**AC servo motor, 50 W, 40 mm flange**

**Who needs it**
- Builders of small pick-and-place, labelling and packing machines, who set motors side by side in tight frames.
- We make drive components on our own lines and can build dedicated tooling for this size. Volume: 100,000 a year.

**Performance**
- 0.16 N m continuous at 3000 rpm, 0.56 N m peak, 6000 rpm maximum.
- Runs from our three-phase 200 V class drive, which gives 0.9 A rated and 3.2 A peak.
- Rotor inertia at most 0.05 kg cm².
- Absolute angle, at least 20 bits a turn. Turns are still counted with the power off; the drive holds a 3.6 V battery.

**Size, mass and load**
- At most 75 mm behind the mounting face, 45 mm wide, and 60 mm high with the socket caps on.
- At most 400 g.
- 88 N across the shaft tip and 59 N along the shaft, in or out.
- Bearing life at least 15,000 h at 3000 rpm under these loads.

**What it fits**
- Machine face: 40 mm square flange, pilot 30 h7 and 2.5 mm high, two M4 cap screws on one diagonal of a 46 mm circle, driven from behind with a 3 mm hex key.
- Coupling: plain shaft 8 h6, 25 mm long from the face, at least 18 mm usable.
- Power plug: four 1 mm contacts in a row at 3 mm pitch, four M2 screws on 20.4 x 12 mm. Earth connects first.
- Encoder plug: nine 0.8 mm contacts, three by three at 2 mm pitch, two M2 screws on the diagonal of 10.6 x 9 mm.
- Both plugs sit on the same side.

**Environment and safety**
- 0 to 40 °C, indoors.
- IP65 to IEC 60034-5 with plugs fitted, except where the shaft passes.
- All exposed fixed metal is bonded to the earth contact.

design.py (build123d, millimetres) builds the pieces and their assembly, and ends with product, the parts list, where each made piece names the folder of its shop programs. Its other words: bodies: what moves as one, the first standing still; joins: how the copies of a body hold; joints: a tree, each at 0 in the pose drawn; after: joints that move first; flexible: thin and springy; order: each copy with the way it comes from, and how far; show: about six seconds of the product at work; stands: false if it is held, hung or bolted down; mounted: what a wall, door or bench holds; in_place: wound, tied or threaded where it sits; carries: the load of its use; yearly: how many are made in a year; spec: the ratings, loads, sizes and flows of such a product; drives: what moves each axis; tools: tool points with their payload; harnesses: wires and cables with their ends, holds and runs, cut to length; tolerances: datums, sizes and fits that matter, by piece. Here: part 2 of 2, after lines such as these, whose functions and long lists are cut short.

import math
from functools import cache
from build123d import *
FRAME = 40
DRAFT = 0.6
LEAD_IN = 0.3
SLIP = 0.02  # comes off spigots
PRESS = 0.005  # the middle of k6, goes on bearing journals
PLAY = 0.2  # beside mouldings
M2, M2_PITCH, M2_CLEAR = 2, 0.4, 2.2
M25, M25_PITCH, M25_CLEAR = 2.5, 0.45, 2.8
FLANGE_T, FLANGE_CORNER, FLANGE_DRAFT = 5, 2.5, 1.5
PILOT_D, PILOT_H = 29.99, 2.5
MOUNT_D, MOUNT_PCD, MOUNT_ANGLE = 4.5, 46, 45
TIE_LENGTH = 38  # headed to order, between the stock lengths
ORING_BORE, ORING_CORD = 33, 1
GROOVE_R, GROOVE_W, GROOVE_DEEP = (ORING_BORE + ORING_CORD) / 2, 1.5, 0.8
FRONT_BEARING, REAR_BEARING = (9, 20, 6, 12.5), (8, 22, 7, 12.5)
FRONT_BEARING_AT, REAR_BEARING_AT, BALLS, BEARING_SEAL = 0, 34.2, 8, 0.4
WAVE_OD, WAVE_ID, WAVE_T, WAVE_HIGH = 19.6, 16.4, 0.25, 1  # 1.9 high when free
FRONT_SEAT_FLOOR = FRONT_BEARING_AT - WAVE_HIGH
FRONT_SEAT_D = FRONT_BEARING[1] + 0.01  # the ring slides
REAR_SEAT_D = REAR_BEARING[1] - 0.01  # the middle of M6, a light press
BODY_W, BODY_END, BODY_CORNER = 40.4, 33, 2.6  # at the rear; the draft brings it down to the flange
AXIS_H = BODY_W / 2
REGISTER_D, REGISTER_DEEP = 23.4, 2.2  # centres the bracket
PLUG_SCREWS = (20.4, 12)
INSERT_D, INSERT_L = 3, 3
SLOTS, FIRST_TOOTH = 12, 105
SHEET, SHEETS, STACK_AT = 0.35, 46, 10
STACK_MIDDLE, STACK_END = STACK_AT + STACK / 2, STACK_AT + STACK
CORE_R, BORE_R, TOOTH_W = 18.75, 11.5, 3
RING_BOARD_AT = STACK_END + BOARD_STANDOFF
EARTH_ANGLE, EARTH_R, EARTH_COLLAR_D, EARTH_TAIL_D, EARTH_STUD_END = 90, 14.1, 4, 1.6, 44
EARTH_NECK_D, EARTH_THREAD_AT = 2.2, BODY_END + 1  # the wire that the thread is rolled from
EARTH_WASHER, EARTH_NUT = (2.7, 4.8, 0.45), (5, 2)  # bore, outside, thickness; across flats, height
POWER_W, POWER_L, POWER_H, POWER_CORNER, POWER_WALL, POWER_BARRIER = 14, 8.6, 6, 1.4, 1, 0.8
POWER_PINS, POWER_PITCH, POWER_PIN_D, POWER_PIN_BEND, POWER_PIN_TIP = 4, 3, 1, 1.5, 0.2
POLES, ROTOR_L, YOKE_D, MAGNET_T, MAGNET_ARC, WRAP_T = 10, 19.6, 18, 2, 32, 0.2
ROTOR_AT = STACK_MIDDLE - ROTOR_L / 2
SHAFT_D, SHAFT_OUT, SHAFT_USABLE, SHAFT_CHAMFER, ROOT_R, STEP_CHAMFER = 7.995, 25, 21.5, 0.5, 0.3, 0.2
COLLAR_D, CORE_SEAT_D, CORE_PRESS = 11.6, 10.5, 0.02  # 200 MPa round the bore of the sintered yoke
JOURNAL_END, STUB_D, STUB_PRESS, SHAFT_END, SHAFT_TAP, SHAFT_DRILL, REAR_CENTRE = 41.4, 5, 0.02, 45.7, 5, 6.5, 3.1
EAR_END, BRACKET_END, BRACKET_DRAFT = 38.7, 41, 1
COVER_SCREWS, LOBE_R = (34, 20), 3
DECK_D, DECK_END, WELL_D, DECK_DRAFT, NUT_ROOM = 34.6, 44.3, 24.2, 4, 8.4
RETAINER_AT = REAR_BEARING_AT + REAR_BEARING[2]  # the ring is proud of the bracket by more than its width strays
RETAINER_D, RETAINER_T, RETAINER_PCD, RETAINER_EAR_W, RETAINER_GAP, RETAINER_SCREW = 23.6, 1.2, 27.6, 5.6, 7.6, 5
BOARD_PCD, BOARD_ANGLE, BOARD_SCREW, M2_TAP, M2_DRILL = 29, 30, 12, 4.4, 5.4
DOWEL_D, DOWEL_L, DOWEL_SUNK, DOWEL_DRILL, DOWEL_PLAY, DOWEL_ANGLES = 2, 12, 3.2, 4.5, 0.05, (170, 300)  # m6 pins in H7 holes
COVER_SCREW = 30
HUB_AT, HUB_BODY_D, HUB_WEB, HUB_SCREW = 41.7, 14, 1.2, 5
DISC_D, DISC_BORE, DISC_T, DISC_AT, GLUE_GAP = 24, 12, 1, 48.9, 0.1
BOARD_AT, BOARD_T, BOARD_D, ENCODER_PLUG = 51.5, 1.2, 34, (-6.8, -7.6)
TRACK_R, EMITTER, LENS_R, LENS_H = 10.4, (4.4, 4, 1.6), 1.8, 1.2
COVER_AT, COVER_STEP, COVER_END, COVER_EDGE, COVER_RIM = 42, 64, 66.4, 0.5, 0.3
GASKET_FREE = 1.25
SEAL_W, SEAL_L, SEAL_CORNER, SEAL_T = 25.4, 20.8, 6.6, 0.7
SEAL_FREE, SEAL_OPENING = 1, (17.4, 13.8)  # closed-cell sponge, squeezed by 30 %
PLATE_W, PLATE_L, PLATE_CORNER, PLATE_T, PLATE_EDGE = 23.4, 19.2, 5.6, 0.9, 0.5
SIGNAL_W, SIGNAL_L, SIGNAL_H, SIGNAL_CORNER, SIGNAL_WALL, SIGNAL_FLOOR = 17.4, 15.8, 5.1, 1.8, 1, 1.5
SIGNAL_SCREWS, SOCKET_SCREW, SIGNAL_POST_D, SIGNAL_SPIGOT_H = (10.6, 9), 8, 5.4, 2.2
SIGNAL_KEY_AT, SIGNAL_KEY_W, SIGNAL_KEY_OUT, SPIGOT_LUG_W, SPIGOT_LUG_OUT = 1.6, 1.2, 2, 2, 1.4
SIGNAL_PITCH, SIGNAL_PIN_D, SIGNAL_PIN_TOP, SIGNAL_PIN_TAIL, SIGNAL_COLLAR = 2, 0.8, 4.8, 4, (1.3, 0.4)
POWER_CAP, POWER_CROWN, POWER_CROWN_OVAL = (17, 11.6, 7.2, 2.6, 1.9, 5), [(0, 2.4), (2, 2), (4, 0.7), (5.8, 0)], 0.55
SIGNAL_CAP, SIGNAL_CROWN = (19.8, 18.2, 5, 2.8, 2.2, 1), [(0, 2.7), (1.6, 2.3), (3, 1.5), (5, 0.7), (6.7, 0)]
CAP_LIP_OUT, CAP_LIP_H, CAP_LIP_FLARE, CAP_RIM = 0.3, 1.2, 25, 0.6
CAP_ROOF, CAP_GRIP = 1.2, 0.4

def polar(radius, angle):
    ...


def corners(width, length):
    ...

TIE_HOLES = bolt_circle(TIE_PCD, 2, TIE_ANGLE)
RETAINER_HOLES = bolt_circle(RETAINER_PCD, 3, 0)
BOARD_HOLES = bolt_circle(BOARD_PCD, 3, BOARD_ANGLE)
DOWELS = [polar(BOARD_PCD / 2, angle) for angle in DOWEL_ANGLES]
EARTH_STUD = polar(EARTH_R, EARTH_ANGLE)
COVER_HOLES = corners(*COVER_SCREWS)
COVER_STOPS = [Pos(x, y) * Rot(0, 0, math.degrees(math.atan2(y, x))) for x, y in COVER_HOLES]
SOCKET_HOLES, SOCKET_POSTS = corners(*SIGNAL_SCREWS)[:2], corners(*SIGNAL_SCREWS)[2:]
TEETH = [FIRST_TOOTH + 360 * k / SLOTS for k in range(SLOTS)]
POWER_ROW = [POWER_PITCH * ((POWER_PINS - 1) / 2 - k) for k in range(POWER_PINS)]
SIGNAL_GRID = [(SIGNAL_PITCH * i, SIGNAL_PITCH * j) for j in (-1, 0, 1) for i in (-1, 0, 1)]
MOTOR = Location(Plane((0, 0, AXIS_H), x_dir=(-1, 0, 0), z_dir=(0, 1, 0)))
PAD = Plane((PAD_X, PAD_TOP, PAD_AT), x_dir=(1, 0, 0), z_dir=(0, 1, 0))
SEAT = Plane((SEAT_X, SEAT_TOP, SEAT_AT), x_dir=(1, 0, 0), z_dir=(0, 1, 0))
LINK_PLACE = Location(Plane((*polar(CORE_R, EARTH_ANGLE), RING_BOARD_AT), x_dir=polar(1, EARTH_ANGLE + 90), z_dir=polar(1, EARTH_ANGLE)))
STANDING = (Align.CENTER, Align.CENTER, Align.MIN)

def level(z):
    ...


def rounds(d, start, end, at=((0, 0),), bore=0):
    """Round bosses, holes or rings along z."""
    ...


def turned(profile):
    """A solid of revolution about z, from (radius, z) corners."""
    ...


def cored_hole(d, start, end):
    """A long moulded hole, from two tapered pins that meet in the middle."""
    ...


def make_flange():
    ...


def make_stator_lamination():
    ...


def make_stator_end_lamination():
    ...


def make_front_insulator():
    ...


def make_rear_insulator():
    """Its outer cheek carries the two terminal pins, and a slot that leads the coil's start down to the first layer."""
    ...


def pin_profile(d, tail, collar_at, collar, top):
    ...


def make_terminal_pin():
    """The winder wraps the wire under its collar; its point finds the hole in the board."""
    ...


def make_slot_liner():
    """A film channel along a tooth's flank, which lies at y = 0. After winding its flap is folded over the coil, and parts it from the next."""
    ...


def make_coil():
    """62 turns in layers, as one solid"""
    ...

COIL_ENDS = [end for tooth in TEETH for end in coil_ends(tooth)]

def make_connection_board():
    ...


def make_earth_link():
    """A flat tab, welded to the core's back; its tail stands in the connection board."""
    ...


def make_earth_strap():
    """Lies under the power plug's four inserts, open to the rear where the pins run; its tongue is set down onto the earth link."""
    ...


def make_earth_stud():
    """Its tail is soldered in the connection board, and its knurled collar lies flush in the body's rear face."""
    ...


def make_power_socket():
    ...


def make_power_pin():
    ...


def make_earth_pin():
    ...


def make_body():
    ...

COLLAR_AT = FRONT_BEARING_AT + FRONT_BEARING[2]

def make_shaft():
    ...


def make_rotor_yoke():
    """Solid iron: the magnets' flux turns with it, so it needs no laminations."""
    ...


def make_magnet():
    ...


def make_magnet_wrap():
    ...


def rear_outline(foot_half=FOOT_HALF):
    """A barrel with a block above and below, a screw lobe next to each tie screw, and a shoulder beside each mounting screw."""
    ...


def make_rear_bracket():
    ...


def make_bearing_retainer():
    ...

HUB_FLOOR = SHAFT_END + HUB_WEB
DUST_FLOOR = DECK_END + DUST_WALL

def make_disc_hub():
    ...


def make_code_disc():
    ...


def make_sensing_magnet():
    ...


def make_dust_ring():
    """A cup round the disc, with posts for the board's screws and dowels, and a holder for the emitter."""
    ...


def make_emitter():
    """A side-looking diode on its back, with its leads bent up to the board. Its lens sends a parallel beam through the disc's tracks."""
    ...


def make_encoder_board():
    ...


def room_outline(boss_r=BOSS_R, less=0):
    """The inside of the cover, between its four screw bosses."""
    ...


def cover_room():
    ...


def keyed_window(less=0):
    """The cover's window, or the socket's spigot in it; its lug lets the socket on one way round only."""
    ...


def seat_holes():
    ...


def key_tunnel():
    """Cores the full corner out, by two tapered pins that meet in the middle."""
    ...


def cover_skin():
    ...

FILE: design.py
def make_encoder_cover():
    with BuildPart() as cover:
        add(cover_skin())
        add(cover_room(), mode=Mode.SUBTRACT)
        add(key_tunnel(), mode=Mode.SUBTRACT)
        add(seat_holes(), mode=Mode.SUBTRACT)
        with BuildSketch(level(COVER_AT)):  # half collars outside the screws stand on the bracket and set the gasket's squeeze
            with Locations(*COVER_STOPS):
                Circle(LOBE_R - PLAY)
                Circle(M25_CLEAR / 2 + PLAY, mode=Mode.SUBTRACT)
                Rectangle(2 * LOBE_R, 2 * LOBE_R, align=(Align.MAX, Align.CENTER), mode=Mode.SUBTRACT)
        extrude(amount=BRACKET_END - COVER_AT, taper=DRAFT)
        add([Pos(*at) * cored_hole(M25_CLEAR, COVER_AT, COVER_STEP) for at in COVER_HOLES], mode=Mode.SUBTRACT)
    return cover.part


def make_cover_gasket():
    with BuildPart() as gasket:
        with BuildSketch():
            add(rear_outline())
            add(room_outline(), mode=Mode.SUBTRACT)
            with Locations(*COVER_HOLES):
                Circle(M25_CLEAR / 2, mode=Mode.SUBTRACT)
            with Locations(*COVER_STOPS), Locations((-PLAY, 0)):
                Rectangle(2 * LOBE_R, 2 * (LOBE_R + PLAY), align=(Align.MIN, Align.CENTER), mode=Mode.SUBTRACT)
        extrude(amount=GASKET_FREE)
    return gasket.part


def make_socket_seal():
    with BuildPart() as seal:
        with BuildSketch():
            RectangleRounded(SEAL_W, SEAL_L, SEAL_CORNER)
            RectangleRounded(*SEAL_OPENING, SIGNAL_CORNER, mode=Mode.SUBTRACT)
        extrude(amount=SEAL_FREE)
    return seal.part


def make_encoder_socket():
    post_top = SIGNAL_FLOOR + INSERT_L
    with BuildPart() as socket:
        with BuildSketch():
            RectangleRounded(PLATE_W, PLATE_L, PLATE_CORNER)
        extrude(amount=PLATE_T)
        fillet(socket.faces().sort_by(Axis.Z)[-1].edges(), PLATE_EDGE)
        with BuildSketch(level(PLATE_T)):
            RectangleRounded(SIGNAL_W, SIGNAL_L, SIGNAL_CORNER)
        extrude(amount=SIGNAL_H - PLATE_T, taper=DRAFT)
        with BuildSketch(level(SIGNAL_H)):
            RectangleRounded(SIGNAL_W - 2 * SIGNAL_WALL, SIGNAL_L - 2 * SIGNAL_WALL, SIGNAL_CORNER)
            with Locations((SIGNAL_KEY_AT, SIGNAL_L / 2 - SIGNAL_WALL)):
                RectangleRounded(SIGNAL_KEY_W, 2 * SIGNAL_KEY_OUT, LEAD_IN, mode=Mode.SUBTRACT)  # keys the plug, from the rim down
        extrude(amount=SIGNAL_FLOOR - SIGNAL_H, taper=DRAFT, mode=Mode.SUBTRACT)
        with BuildSketch(level(SIGNAL_FLOOR)):
            with Locations(*SOCKET_POSTS):
                RectangleRounded(SIGNAL_POST_D, SIGNAL_POST_D, SIGNAL_CORNER)  # for the plug's screws
        extrude(amount=INSERT_L)
        with BuildSketch():
            RectangleRounded(*[size - LEAD_IN for size in SEAL_OPENING], SIGNAL_CORNER)  # limits the seal's squeeze
        extrude(amount=-SEAL_T)
        extrude(keyed_window(PLAY), -SIGNAL_SPIGOT_H)
        add(rounds(INSERT_D, SIGNAL_FLOOR - 1, post_top, SOCKET_POSTS), mode=Mode.SUBTRACT)
        add(rounds(M2_CLEAR, -SEAL_T, SIGNAL_FLOOR, SOCKET_HOLES), mode=Mode.SUBTRACT)
        add(signal_pins(), mode=Mode.SUBTRACT)
    return socket.part


SIGNAL_PIN = pin_profile(SIGNAL_PIN_D, -SIGNAL_PIN_TAIL, SIGNAL_FLOOR, SIGNAL_COLLAR, SIGNAL_PIN_TOP)


def make_signal_pin():
    with BuildPart() as pin:
        add(turned(SIGNAL_PIN))
    return pin.part


def signal_pins():
    return [Pos(*at) * make_signal_pin() for at in SIGNAL_GRID]


# ---------------------------------------------------------------- caps

def cap(sizes, crown, oval, shroud):
    width, length, high, corner, edge, taper = sizes
    with BuildPart() as piece:
        with BuildSketch():
            RectangleRounded(width, length, corner)
        extrude(amount=high, taper=taper)
        fillet(piece.faces().sort_by(Axis.Z)[-1].edges(), edge)
        with BuildPart(mode=Mode.PRIVATE) as drip:
            with BuildSketch(Plane.XZ):
                with BuildLine():
                    Spline(*crown, tangents=[(1, 0), (1, -0.08)])
                    Polyline(crown[-1], (0, 0), crown[0])
                make_face()
            revolve(axis=Axis.Z)
            if oval != 1:
                scale(by=(1, oval, 1))
        add(Pos(0, 0, high) * drip.part)
        with BuildSketch():
            RectangleRounded(shroud[0] - CAP_GRIP, shroud[1] - CAP_GRIP, shroud[2])
        extrude(amount=high - CAP_ROOF, taper=DRAFT, mode=Mode.SUBTRACT)
    return piece.part


def make_power_cap():
    width, length, _, corner, *_ = POWER_CAP
    with BuildPart() as piece:
        with BuildSketch():  # the rim flares
            RectangleRounded(width + 2 * CAP_LIP_OUT, length + 2 * CAP_LIP_OUT, corner + CAP_LIP_OUT)
        extrude(amount=CAP_LIP_H, taper=CAP_LIP_FLARE)
        Box(POWER_W, POWER_L, CAP_LIP_H, align=STANDING, mode=Mode.SUBTRACT)
        add(cap(POWER_CAP, POWER_CROWN, POWER_CROWN_OVAL, (POWER_W, POWER_L, POWER_CORNER)))
    return piece.part


def make_encoder_cap():
    with BuildPart() as piece:
        add(cap(SIGNAL_CAP, SIGNAL_CROWN, 1, (SIGNAL_W, SIGNAL_L, SIGNAL_CORNER)))
        fillet(piece.faces().sort_by(Axis.Z)[0].outer_wire().edges(), CAP_RIM)
    return piece.part


# ---------------------------------------------------------------- standard parts

def make_inner_ring(bore, outside, width, split):
    with BuildPart() as ring:
        add(rounds(split, 0, width, bore=bore))
        chamfer(ring.edges().filter_by(GeomType.CIRCLE).group_by(SortBy.RADIUS)[0], LEAD_IN)
        with Locations((0, 0, width / 2)):
            Torus((bore + outside) / 4, (outside - bore) / 8 + SLIP, mode=Mode.SUBTRACT)
    return ring.part


def make_outer_ring(bore, outside, width, split):
    """With its balls and seals"""
    with BuildPart() as ring:
        add(rounds(outside, 0, width, bore=outside + bore - split))
        chamfer(ring.edges().filter_by(GeomType.CIRCLE).group_by(SortBy.RADIUS)[-1], LEAD_IN)
        for start in (BEARING_SEAL / 2, width - 1.5 * BEARING_SEAL):
            add(rounds(outside + bore - split, start, start + BEARING_SEAL, bore=split + 0.1))
        with Locations((0, 0, width / 2)), PolarLocations((bore + outside) / 4, BALLS):
            Sphere((outside - bore) / 8, rotation=(0, 0, 180))
    return ring.part


def make_wave_washer():
    def waved(radius):
        swing = (WAVE_HIGH - WAVE_T) / 2
        return Edge.make_spline([(*polar(radius, a), swing + polar(swing, 3 * a)[0]) for a in range(0, 360, 10)], periodic=True)

    with BuildPart() as washer:
        extrude(Face.make_surface_from_curves(waved(WAVE_ID / 2), waved(WAVE_OD / 2)), amount=WAVE_T, dir=(0, 0, 1))
    return washer.part


def make_earth_washer():
    """Clamped flat; without its serrations"""
    bore, outside, thick = EARTH_WASHER
    with BuildPart() as washer:
        add(rounds(outside, 0, thick, bore=bore))
    return washer.part


def make_earth_nut():
    flat, high = EARTH_NUT[0] / 2, EARTH_NUT[1]
    with BuildPart() as nut:
        with BuildSketch():
            RegularPolygon(flat, 6, major_radius=False)
        extrude(amount=high)
        add(turned([(M25 / 2, 0), (flat - SLIP, 0), (flat + high / 2, high / 2), (flat - SLIP, high), (M25 / 2, high)]), mode=Mode.INTERSECT)
    return nut.part


def make_dowel():
    with BuildPart() as dowel:
        add(rounds(DOWEL_D, 0, DOWEL_L))
        chamfer(dowel.edges().filter_by(GeomType.CIRCLE), DOWEL_D / 10)
    return dowel.part


def make_o_ring():
    with BuildPart() as ring:
        Torus(GROOVE_R, ORING_CORD / 2)
    return ring.part


def make_insert():
    with BuildPart() as insert:
        add(rounds(INSERT_D, -INSERT_L, 0, bore=M2))
    return insert.part


def make_cap_screw(length, d=M25, head_d=4.5, key=2):
    with BuildPart() as screw:
        add(turned([(0, -length), (0.38 * d, -length), (d / 2, 0.12 * d - length), (d / 2, 0), (head_d / 2, 0), (head_d / 2, 0.9 * d),
                    (head_d / 2 - 0.1 * d, d), (0, d)]))
        with BuildSketch(level(d)):
            RegularPolygon(key / 2, 6, major_radius=False)
        extrude(amount=-0.55 * d, mode=Mode.SUBTRACT)
    return screw.part


def make_pan_screw(d, length, head_d, head_h, pointed=False):
    tip, cone = (0.1 * d, 0.8 * d) if pointed else (0.38 * d, 0.12 * d)
    with BuildPart() as screw:
        add(turned([(0, -length), (tip, -length), (d / 2, cone - length), (d / 2, 0), (head_d / 2, 0), (head_d / 2, head_h), (0, head_h)]))
        fillet(screw.edges().filter_by(GeomType.CIRCLE).sort_by(Axis.Z)[-1], 0.55 * head_h)
        with BuildSketch(level(head_h)):
            Rectangle(d, d / 4)
            Rectangle(d / 4, d)
        extrude(amount=-0.6 * head_h, mode=Mode.SUBTRACT)
    return screw.part


ON_PAD, ON_SEAT = MOTOR * Location(PAD), MOTOR * Location(SEAT)
ON_SEAL = ON_SEAT * Pos(0, 0, SEAL_T)


def on_axis(z, angle=0):
    return MOTOR * Pos(0, 0, z) * Rot(0, 0, angle)


if __name__ == "__main__":
    stator_sheet, magnet, coil, liner = make_stator_lamination(), make_magnet(), make_coil(), make_slot_liner()
    end_sheet, front_insulator, rear_insulator = make_stator_end_lamination(), make_front_insulator(), make_rear_insulator()
    terminal_pin, earth_washer, dowel = make_terminal_pin(), make_earth_washer(), make_dowel()
    power_pin, signal_pin, insert, o_ring = make_power_pin(), make_signal_pin(), make_insert(), make_o_ring()
    tie_screw, cover_screw = make_cap_screw(TIE_LENGTH), make_pan_screw(M25, COVER_SCREW, 5, 2.1)
    retainer_screw, board_screw = make_pan_screw(M2, RETAINER_SCREW, 4, 1.6), make_pan_screw(M2, BOARD_SCREW, 4, 1.6)
    socket_screw = make_pan_screw(M2, SOCKET_SCREW, 3.8, 1.66, pointed=True)
    over, nut_seat, tie_seats = Rot(180, 0, 0), on_axis(BRACKET_END) * Pos(*EARTH_STUD), [on_axis(EAR_END) * Pos(*at) for at in TIE_HOLES]
    assembly = Compound(children=[
        MOTOR * make_flange(),  # Flange-1
        MOTOR * make_body(),  # Body-1
        *[on_axis(STACK_AT + k * SHEET, tooth) * stator_sheet for tooth in TEETH for k in range(SHEETS - 1)],  # Stator lamination
        *[on_axis(STACK_END - SHEET, tooth) * end_sheet for tooth in TEETH],  # Stator end lamination
        *[on_axis(STACK_AT, tooth) * over * front_insulator for tooth in TEETH],  # Front insulator
        *[on_axis(STACK_END, tooth) * rear_insulator for tooth in TEETH],  # Rear insulator
        *[on_axis(STACK_END) * Pos(*at) * terminal_pin for at in COIL_ENDS],  # Terminal pin
        *[on_axis(STACK_MIDDLE, tooth) * Rot(side, 0, 0) * Pos(0, TOOTH_W / 2) * liner for tooth in TEETH for side in (0, 180)],  # Slot liner
        *[on_axis(STACK_MIDDLE, tooth) * coil for tooth in TEETH],  # Coil
        on_axis(RING_BOARD_AT) * make_connection_board(),  # Connection board-1
        MOTOR * LINK_PLACE * make_earth_link(),  # Earth link-1
        ON_PAD * make_earth_strap(),  # Earth strap-1
        MOTOR * Pos(*EARTH_STUD) * make_earth_stud(),  # Earth stud-1
        ON_PAD * make_power_socket(),  # Power socket-1
        ON_PAD * Pos(POWER_ROW[0], 0) * make_earth_pin(),  # Earth pin-1
        *[ON_PAD * Pos(x, 0) * power_pin for x in POWER_ROW[1:]],  # Power pin
        *[ON_PAD * Pos(*at) * insert for at in corners(*PLUG_SCREWS)],  # Insert
        ON_PAD * make_power_cap(),  # Power cap-1
        MOTOR * make_shaft(),  # Shaft-1
        on_axis(ROTOR_AT) * make_rotor_yoke(),  # Rotor yoke-1
        *[on_axis(ROTOR_AT, 360 * k / POLES) * magnet for k in range(POLES)],  # Magnet
        on_axis(ROTOR_AT) * make_magnet_wrap(),  # Magnet wrap-1
        on_axis(FRONT_SEAT_FLOOR) * make_wave_washer(),  # Wave washer-1
        on_axis(FRONT_BEARING_AT) * make_inner_ring(*FRONT_BEARING),  # Front bearing inner ring-1
        on_axis(FRONT_BEARING_AT) * make_outer_ring(*FRONT_BEARING),  # Front bearing outer ring-1
        on_axis(REAR_BEARING_AT) * make_inner_ring(*REAR_BEARING),  # Rear bearing inner ring-1
        on_axis(REAR_BEARING_AT) * make_outer_ring(*REAR_BEARING),  # Rear bearing outer ring-1
        on_axis(RETAINER_AT) * make_bearing_retainer(),  # Bearing retainer-1
        *[on_axis(RETAINER_AT + RETAINER_T) * Pos(*at) * retainer_screw for at in RETAINER_HOLES],  # Retainer screw
        MOTOR * make_rear_bracket(),  # Rear bracket-1
        *[on_axis(z) * o_ring for z in (FLANGE_T - GROOVE_DEEP / 2, BODY_END + GROOVE_DEEP / 2)],  # O-ring
        *[seat * earth_washer for seat in (*tie_seats, nut_seat)],  # Earth washer
        *[seat * Pos(0, 0, EARTH_WASHER[2]) * tie_screw for seat in tie_seats],  # Tie screw
        nut_seat * Pos(0, 0, EARTH_WASHER[2]) * make_earth_nut(),  # Earth nut-1
        *[on_axis(DECK_END - DOWEL_SUNK) * Pos(*at) * dowel for at in DOWELS],  # Dowel
        MOTOR * make_dust_ring(),  # Dust ring-1
        on_axis(DUST_FLOOR) * Pos(0, TRACK_R) * make_emitter(),  # Emitter-1
        MOTOR * make_disc_hub(),  # Disc hub-1
        on_axis(DISC_AT) * make_code_disc(),  # Code disc-1
        on_axis(HUB_FLOOR) * make_sensing_magnet(),  # Sensing magnet-1
        on_axis(HUB_FLOOR) * make_cap_screw(HUB_SCREW),  # Hub screw-1
        on_axis(BOARD_AT) * make_encoder_board(),  # Encoder board-1
        *[on_axis(BOARD_AT + BOARD_T) * Pos(*at) * board_screw for at in BOARD_HOLES],  # Board screw
        on_axis((BRACKET_END + COVER_AT - GASKET_FREE) / 2) * make_cover_gasket(),  # Cover gasket-1
        MOTOR * make_encoder_cover(),  # Encoder cover-1
        *[on_axis(COVER_STEP) * Pos(*at) * cover_screw for at in COVER_HOLES],  # Cover screw
        ON_SEAT * Pos(0, 0, (SEAL_T - SEAL_FREE) / 2) * make_socket_seal(),  # Socket seal-1
        ON_SEAL * make_encoder_socket(),  # Encoder socket-1
        *[ON_SEAL * Pos(*at) * signal_pin for at in SIGNAL_GRID],  # Signal pin
        *[ON_SEAL * Pos(*at, SIGNAL_FLOOR + INSERT_L) * insert for at in SOCKET_POSTS],  # Insert
        *[ON_SEAL * Pos(*at, SIGNAL_FLOOR) * socket_screw for at in SOCKET_HOLES],  # Socket screw
        ON_SEAL * Pos(0, 0, SIGNAL_H + CAP_ROOF - SIGNAL_CAP[2]) * make_encoder_cap(),  # Encoder cap-1
    ])


def copies(name, count, first=1):
    return [f"{name}-{k}" for k in range(first, first + count)]


def point(place):
    return [round(v, 2) for v in place.position]


def put(names, way, travel):
    return {"put": [names] if isinstance(names, str) else names, "from": way, "travel": travel}


def fit(d, z, size, **words):
    """The limits of a round seat on the shaft's line, on its size as drawn."""
    return {"at": [d / 2, 0, z], "size": size, **words}


FRONT, REAR, ABOVE, BELOW = [0, -1, 0], [0, 1, 0], [0, 0, 1], [0, 0, -1]
STACKS = [[*copies("Stator lamination", SHEETS - 1, 1 + k * (SHEETS - 1)), f"Stator end lamination-{k + 1}"] for k in range(SLOTS)]
TOOTH_PINS = [copies("Terminal pin", 2, 1 + 2 * k) for k in range(SLOTS)]
SOCKET_PINS = ["Earth pin-1", *copies("Power pin", POWER_PINS - 1)]
IN_BOARD = [*copies("Terminal pin", 2 * SLOTS), *SOCKET_PINS, "Earth link-1", "Earth stud-1"]
MOULDED_IN = [*[sheet for stack in STACKS for sheet in stack], *copies("Front insulator", SLOTS), *copies("Rear insulator", SLOTS), *copies("Coil", SLOTS),
              *copies("Slot liner", 2 * SLOTS), "Connection board-1", *IN_BOARD, "Earth strap-1", "Power socket-1", *copies("Insert", 4)]
# Net, pin of the board's plug, pin of the encoder socket, colour, amps
ENCODER_LEAD = [("+5V", 1, 3, "red", 0.1), ("GND", 2, 6, "black", 0.1), ("MR", 3, 5, "blue", 0.03), ("MRR", 4, 4, "white", 0.03),
                ("BAT", 5, 2, "orange", 0.001), ("SHIELD", 6, 9, "green", 0.001)]


def pack(name, sheets):
    """No work for the line: the die's choke presses each blank onto the one before, the end sheet first, and delivers the pack whole."""
    return {"group": name, "steps": [{"put": sheets[-1:]}, *[put(sheet, FRONT, 1) for sheet in sheets[-2::-1]]]}


def tooth_steps(k):
    across = polar(1, TEETH[k] + 90)
    return [{"put": [f"@pack {k + 1}"]}, put(f"Front insulator-{k + 1}", FRONT, 4), put(f"Rear insulator-{k + 1}", REAR, 4), put(TOOTH_PINS[k], REAR, 4),
            put(f"Slot liner-{2 * k + 1}", [-across[0], 0, across[1]], 6), put(f"Slot liner-{2 * k + 2}", [across[0], 0, -across[1]], 6),
            {"put": [f"Coil-{k + 1}"], "in_place": "wound"}]


product = {
    "name": "AC servo motor, 40 mm flange, 50 W",
    "yearly": 100000,
    "pieces": {  # every machine screw has a locking patch, which its name leaves out
        "Flange": {"folder": "flange", "material": "aluminium A380", "finish": "aluminium"},
        "Body": {"folder": "body", "material": "bakelite", "finish": "#141614 plastic"},
        "Stator lamination": {"folder": "stator_lamination", "material": "electrical steel M270-35A", "finish": "steel"},
        "Stator end lamination": {"folder": "stator_end_lamination", "material": "electrical steel M270-35A", "finish": "steel"},
        "Front insulator": {"folder": "front_insulator", "material": "PBT-GF30 V0", "finish": "white plastic"},
        "Rear insulator": {"folder": "rear_insulator", "material": "PBT-GF30 V0", "finish": "white plastic"},
        "Terminal pin": {"folder": "terminal_pin", "material": "brass C260", "finish": "tin"},
        "Slot liner": {"folder": "slot_liner", "material": "PET", "finish": "#e8e2cc plastic"},
        # only the wire is bought; the maker winds it on the tooth
        "Coil": {"bought": "enamelled copper winding wire 0.28 mm, class F, 62 turns, 0.9 ohm", "material": "copper", "finish": "copper", "grams": 1.82},
        "Connection board": {"folder": "connection_board", "material": "FR4", "finish": "green plastic"},
        "Earth link": {"folder": "earth_link", "material": "steel DC01", "finish": "steel"},  # bare for its weld; the body seals it in
        "Earth strap": {"folder": "earth_strap", "material": "steel DC01", "finish": "tin"},
        "Earth stud": {"folder": "earth_stud", "material": "brass C260", "finish": "tin",
                       "threads": [{"male": True, "d": M25, "pitch": M25_PITCH, "from": [0, 0, EARTH_THREAD_AT], "to": [0, 0, EARTH_STUD_END]}]},
        "Earth nut": {"bought": "ISO4032 M2.5"},
        "Earth pin": {"folder": "earth_pin", "material": "brass C260", "finish": "gold"},
        "Power socket": {"folder": "power_socket", "material": "PBT-GF30 V0", "finish": "black plastic"},
        "Power pin": {"folder": "power_pin", "material": "brass C260", "finish": "gold"},
        "Insert": {"bought": "INSERT M2x3"},
        "Power cap": {"folder": "power_cap", "material": "TPE", "finish": "#08080a plastic"},
        "Shaft": {"folder": "shaft", "material": "steel C45", "finish": "bright steel"},
        "Rotor yoke": {"folder": "rotor_yoke", "material": "sintered steel", "finish": "steel"},  # soft magnetic iron-phosphorus grade
        "Magnet": {"bought": "arc magnet N42SH, R11 x R9 x 19.6, 32 degrees, magnetised radially (five north out, five south out)",
                   "material": "neodymium magnet", "finish": "nickel", "grams": 1.65},
        "Magnet wrap": {"bought": "glass banding tape 0.1 mm with epoxy, two layers", "material": "glass fibre", "finish": "#d8cf9a plastic", "grams": 0.51},
        "Wave washer": {"bought": "wave spring washer for bearing 699, 19.6 x 16.4 x 0.25, 25 N", "material": "spring steel",
                        "finish": "bright steel", "grams": 0.19, "flexible": True},
        "Earth washer": {"bought": "serrated conical spring washer S 2.5, 2.7 x 4.8 x 0.45", "material": "spring steel",
                         "finish": "zinc steel", "grams": 0.04},
        "Front bearing inner ring": {"bought": "sealed ball bearing 699-2RS C3, 9 x 20 x 6, C 2.48 kN", "material": "bearing steel 100Cr6", "finish": "steel", "grams": 2.4},
        "Front bearing outer ring": {"bought": "sealed ball bearing 699-2RS C3, 9 x 20 x 6, C 2.48 kN", "material": "bearing steel 100Cr6", "finish": "steel", "grams": 6},
        "Rear bearing inner ring": {"bought": "BEARING 608"},  # 608-2RS C3, C 3.3 kN
        "Rear bearing outer ring": {"bought": "BEARING 608"},
        "Bearing retainer": {"folder": "bearing_retainer", "material": "steel DC01", "finish": "zinc steel"},
        "Retainer screw": {"bought": f"ISO7045 M2x{RETAINER_SCREW}"},
        "Rear bracket": {"folder": "rear_bracket", "material": "aluminium A380", "finish": "#121214 paint"},
        "Dowel": {"bought": f"ISO2338 {DOWEL_D}x{DOWEL_L}"},
        "O-ring": {"bought": f"ORING {ORING_BORE}x{ORING_CORD}"},
        "Tie screw": {"bought": f"ISO4762 M2.5x{TIE_LENGTH}", "finish": "zinc steel"},
        "Dust ring": {"folder": "dust_ring", "material": "PBT-GF30", "finish": "black plastic"},
        "Emitter": {"bought": "side-looking point-source infrared LED 850 nm with collimating lens, 20 mA", "material": "epoxy", "finish": "clear", "grams": 0.07},
        "Disc hub": {"folder": "disc_hub", "material": "aluminium 6061-T6", "finish": "aluminium"},
        "Code disc": {"bought": "chromium-on-glass code disc 24 x 12 x 1, 512 lines and absolute track", "material": "glass", "finish": "clear", "grams": 0.85},
        "Sensing magnet": {"bought": "ring magnet 10 x 5 x 3, magnetised across, neodymium N35SH", "material": "neodymium magnet", "finish": "nickel", "grams": 1.33},
        "Hub screw": {"bought": f"ISO4762 M2.5x{HUB_SCREW}"},
        "Encoder board": {"folder": "encoder_board", "material": "FR4", "finish": "green plastic"},
        "Board screw": {"bought": f"ISO7045 M2x{BOARD_SCREW}"},
        "Cover gasket": {"folder": "cover_gasket", "material": "rubber NBR", "finish": "black rubber"},
        "Encoder cover": {"folder": "encoder_cover", "material": "PBT-GF30 V0", "finish": "#17191b plastic"},
        "Cover screw": {"bought": f"ISO7045 M2.5x{COVER_SCREW}"},
        "Socket seal": {"folder": "socket_seal", "material": "foam", "finish": "black rubber"},  # closed-cell nitrile sponge
        "Encoder socket": {"folder": "encoder_socket", "material": "PBT-GF30 V0", "finish": "#17191b plastic"},
        "Signal pin": {"folder": "signal_pin", "material": "brass C260", "finish": "gold"},
        "Socket screw": {"bought": f"TAPPING 2x{SOCKET_SCREW}"},
        "Encoder cap": {"folder": "encoder_cap", "material": "TPE", "finish": "#08080a plastic"},
    },
    "bodies": {
        "stator": ["Flange-1"],
        "rotor": ["Shaft-1", "Rotor yoke-1", *copies("Magnet", POLES), "Magnet wrap-1", "Front bearing inner ring-1", "Rear bearing inner ring-1",
                  "Disc hub-1", "Code disc-1", "Sensing magnet-1", "Hub screw-1"],
    },
    "joins": [
        *[[a, b, "press"] for stack in STACKS for a, b in zip(stack, stack[1:])],  # interlocks
        *[[STACKS[k - 1][SHEETS // 2], STACKS[k][SHEETS // 2], "weld"] for k in range(SLOTS)],  # laser seams on the core's back, 0.3 deep
        ["Earth link-1", STACKS[0][2 * SHEETS // 3], "weld"],  # by the same laser
        ["Earth strap-1", "Earth link-1", "weld"], *[[insert, "Earth strap-1", "solder"] for insert in copies("Insert", 4)],
        *[[f"{end} insulator-{k + 1}", STACKS[k][i], "press"] for k in range(SLOTS) for end, i in (("Front", 0), ("Rear", -1))],
        *[[pin, f"{piece}-{k + 1}", how] for k in range(SLOTS) for pin in TOOTH_PINS[k] for piece, how in (("Rear insulator", "press"), ("Coil", "solder"))],
        *[["Power socket-1", pin, "overmould"] for pin in SOCKET_PINS],
        *[[lead, "Connection board-1", "solder"] for lead in IN_BOARD],
        *[["Body-1", inlay, "overmould"] for inlay in MOULDED_IN],
        *[["Shaft-1", ring, "press"] for ring in ("Rotor yoke-1", "Front bearing inner ring-1", "Rear bearing inner ring-1", "Disc hub-1")],
        *[[magnet, seat, "glue"] for magnet in copies("Magnet", POLES) for seat in ("Rotor yoke-1", "Magnet wrap-1")],  # heat-cured epoxy
        *[[part, "Rear bracket-1", "press"] for part in ("Rear bearing outer ring-1", *copies("Dowel", len(DOWELS)))],
        ["Code disc-1", "Disc hub-1", "glue"], ["Sensing magnet-1", "Disc hub-1", "glue"],
        ["Emitter-1", "Dust ring-1", "glue"], ["Emitter-1", "Encoder board-1", "solder"],
        *[["Encoder socket-1", pin, "overmould"] for pin in copies("Signal pin", len(SIGNAL_GRID))],
        *[[insert, "Encoder socket-1", "press"] for insert in copies("Insert", 2, 5)],  # knurled, and sunk in hot
        ["Power cap-1", "Power socket-1", "press"], ["Encoder cap-1", "Encoder socket-1", "press"],  # stretched on, and pulled off by hand
    ],
    "tolerances": {
        "Shaft": {"features": [fit(SHAFT_D, -SHAFT_OUT / 2, [-0.004, 0.005]),  # 8 h6
                               fit(FRONT_BEARING[0] + PRESS, COLLAR_AT - 1, "js5", ra=0.2), fit(REAR_BEARING[0] + PRESS, JOURNAL_END - 1, "js5", ra=0.2),
                               fit(CORE_SEAT_D + CORE_PRESS, STACK_MIDDLE, "js5"), fit(STUB_D + STUB_PRESS, SHAFT_END - 1, "h5")]},
        "Rotor yoke": {"features": [fit(CORE_SEAT_D, ROTOR_L / 2, "H6")]},
        "Disc hub": {"features": [fit(STUB_D, SHAFT_END - 1, "H6", ra=0.4)]},
        "Flange": {"features": [fit(PILOT_D, -PILOT_H / 2, [-0.011, 0.01], position=0.02),  # 30 h7
                                fit(FRONT_SEAT_D, COLLAR_AT - 1, "JS6"), fit(2 * BORE_R - SLIP, FLANGE_T + 1, "js7")]},
        "Body": {"features": [fit(2 * BORE_R, FLANGE_T + 1, "H7"), fit(REGISTER_D, BODY_END - 1, "H7")]},
        "Rear bracket": {"features": [fit(REAR_SEAT_D, BRACKET_END - 1, "JS6"), fit(REGISTER_D - SLIP, BODY_END - 1, "js7")]},
    },
    "joints": [{"name": "shaft", "type": "hinge", "on": "stator", "moves": "rotor", "at": [0, 0, AXIS_H], "axis": FRONT}],
    "drives": [{"joint": "shaft", "by": ["Coil-1", "Magnet-1"], "rated": 0.16, "peak": 0.56, "speed": 36000, "brake": False}],
    "tools": [{"on": "Shaft-1", "at": [0, -SHAFT_OUT, AXIS_H], "payload_kg": 9}],

    # U, V, W: from the amplifier, 200 V class, 0.9 A rated and 3.2 A peak; power pins, connection board, terminal pins, four coils a phase in star.
    # Earth: earth pin, connection board, then by the link to the core and by the stud to the bracket; both tie screws take it on to the flange, and the strap to the power plug's inserts.
    # +5V, 0.1 A, and BAT, 3.6 V, 20 uA: from the amplifier through the encoder socket and its lead to the encoder board, which feeds the emitter.
    # MR, MRR: the RS-485 pair that reports the angle. Fuses, overload trip, safe torque off and dynamic braking are the amplifier's.
    "harnesses": [{
        "name": "Encoder lead", "after": "Socket screw-1",  # soldered to the loose socket; its plug is threaded through the window
        "ends": {"socket": {"on": "Encoder socket-1", "by": "solder", "at": point(ON_SEAL * Pos(0, 0, -SIGNAL_PIN_TAIL)), "out": BELOW,
                            "pins": {str(pin): point(ON_SEAL * Pos(*SIGNAL_GRID[pin - 1], -SIGNAL_PIN_TAIL)) for _, _, pin, _, _ in ENCODER_LEAD}},
                 "board": {"board": "Encoder board-1", "ref": "J1"}},
        "runs": [["socket", 70, [-10, 58, 24], [-9, 60, 11], [1, 62, 7], [8, 62, 13], "board"]],
        "wires": [[net, f"socket.{pin}", f"board.{way}", f"AWG30 PTFE {colour}", amps] for net, way, pin, colour, amps in ENCODER_LEAD],
    }],
    "order": [
        *[pack(f"pack {k + 1}", STACKS[k]) for k in range(SLOTS)],
        *[{"group": f"tooth {k + 1}", "steps": tooth_steps(k)} for k in range(SLOTS)],
        # The wound teeth are stood loosely round a mandrel; a collet closes them onto it, and the seams are welded there
        {"put": ["@tooth 1"]}, *[put(f"@tooth {k + 1}", REAR, 28) for k in range(1, SLOTS)], put("Earth link-1", ABOVE, 5),
        {"group": "plug inserts", "steps": [{"put": ["Earth strap-1"]}, put(copies("Insert", 4), ABOVE, 5)]}, put("@plug inserts", ABOVE, 10),
        # Both sockets are moulded round their pins, and the body round stator and inserts; the steps slide them together
        {"group": "power socket", "steps": [{"put": ["Power socket-1"]}, put(SOCKET_PINS, BELOW, 10)]},
        {"group": "connections", "steps": [{"put": ["Connection board-1"]}, put("Earth stud-1", REAR, 5), put("@power socket", FRONT, 5)]},
        put("@connections", REAR, 15),
        put("Body-1", FRONT, 35),
        {"group": "front end", "steps": [{"put": ["Flange-1"]}, put(["Wave washer-1", "O-ring-1"], REAR, 10)]},
        put("@front end", FRONT, 10),
        {"group": "rear end", "steps": [
            {"put": ["Rear bracket-1"]}, put(copies("Dowel", 2), REAR, 6), put(["Rear bearing inner ring-1", "Rear bearing outer ring-1"], REAR, 20),
            put("Bearing retainer-1", REAR, 14), put(copies("Retainer screw", 3), REAR, 18), put("O-ring-2", FRONT, 5)]},
        {"group": "hub", "steps": [{"put": ["Disc hub-1"]}, put("Sensing magnet-1", REAR, 5)]},
        # Magnets and wrap are cured on the loose yoke; on the shaft it is balanced by spot-drilling its collar, which is left out
        {"group": "poles", "steps": [{"put": ["Rotor yoke-1"]}, put(copies("Magnet", POLES), FRONT, 22), {"put": ["Magnet wrap-1"], "in_place": "wound"}]},
        {"group": "rotor", "steps": [  # the shaft stands on its tip for the last two pressings; the rear bearing is pushed by its inner ring
            {"put": ["Shaft-1"]}, put("@poles", REAR, 40),
            put(["Front bearing inner ring-1", "Front bearing outer ring-1"], FRONT, 34), put("@rear end", REAR, 16), put("@hub", REAR, 15),
            put("Hub screw-1", REAR, 15)]},
        put("@rotor", REAR, 72), put(copies("Earth washer", 3), REAR, 16), put(copies("Tie screw", 2), REAR, 55), put("Earth nut-1", REAR, 14),
        put("Dust ring-1", REAR, 10), put("Emitter-1", REAR, 10),
        # The shaft turns in its own bearings under a camera, the disc is nudged until its tracks are centred within 0.003, and its glue is cured by light
        put("Code disc-1", REAR, 6),
        # The dowels place the detector. The angle is then run against a master, and the error left and the rotor's offset go into the board's memory
        put("Encoder board-1", REAR, 5), put(copies("Board screw", 3), REAR, 15),
        put("Cover gasket-1", REAR, 20),
        {"group": "encoder socket", "steps": [{"put": ["Encoder socket-1"]}, put(copies("Signal pin", len(SIGNAL_GRID)), ABOVE, 12),
                                              put(copies("Insert", 2, 5), ABOVE, 6)]},
        {"group": "cover", "steps": [{"put": ["Encoder cover-1"]}, put("Socket seal-1", ABOVE, 5), put("@encoder socket", ABOVE, 8),
                                     put(copies("Socket screw", 2), ABOVE, 12)]},
        put("@cover", REAR, 20), put(copies("Cover screw", 4), REAR, 30), put(["Power cap-1", "Encoder cap-1"], ABOVE, 10),
    ],
    "show": [{"move": {"shaft": 90}, "seconds": 0.8}, {"move": {"shaft": -180}, "seconds": 1.2},
             {"move": {"shaft": 1080}, "seconds": 2.5, "steady": True}, {"move": {"shaft": 720}, "seconds": 1.5}],
    "carries": [{"on": ["Shaft-1"], "newtons": 88}],
    "stands": False, "mounted": ["Flange-1"],
    "spec": {"size": [FRAME, SHAFT_OUT + COVER_END, None], "grams": 340, "volts": 200, "watts": 50, "ip": 65, "mates": [["Flange-1", f"PCD {MOUNT_PCD}"]],
             "loads": [{"on": "Shaft-1", "newtons": 88, "way": BELOW, "at": [0, -SHAFT_OUT, AXIS_H]},
                       {"on": "Shaft-1", "newtons": 59, "way": REAR, "at": [0, -SHAFT_OUT, AXIS_H]}, {"joint": "shaft", "newton_metres": 0.56}]},
}
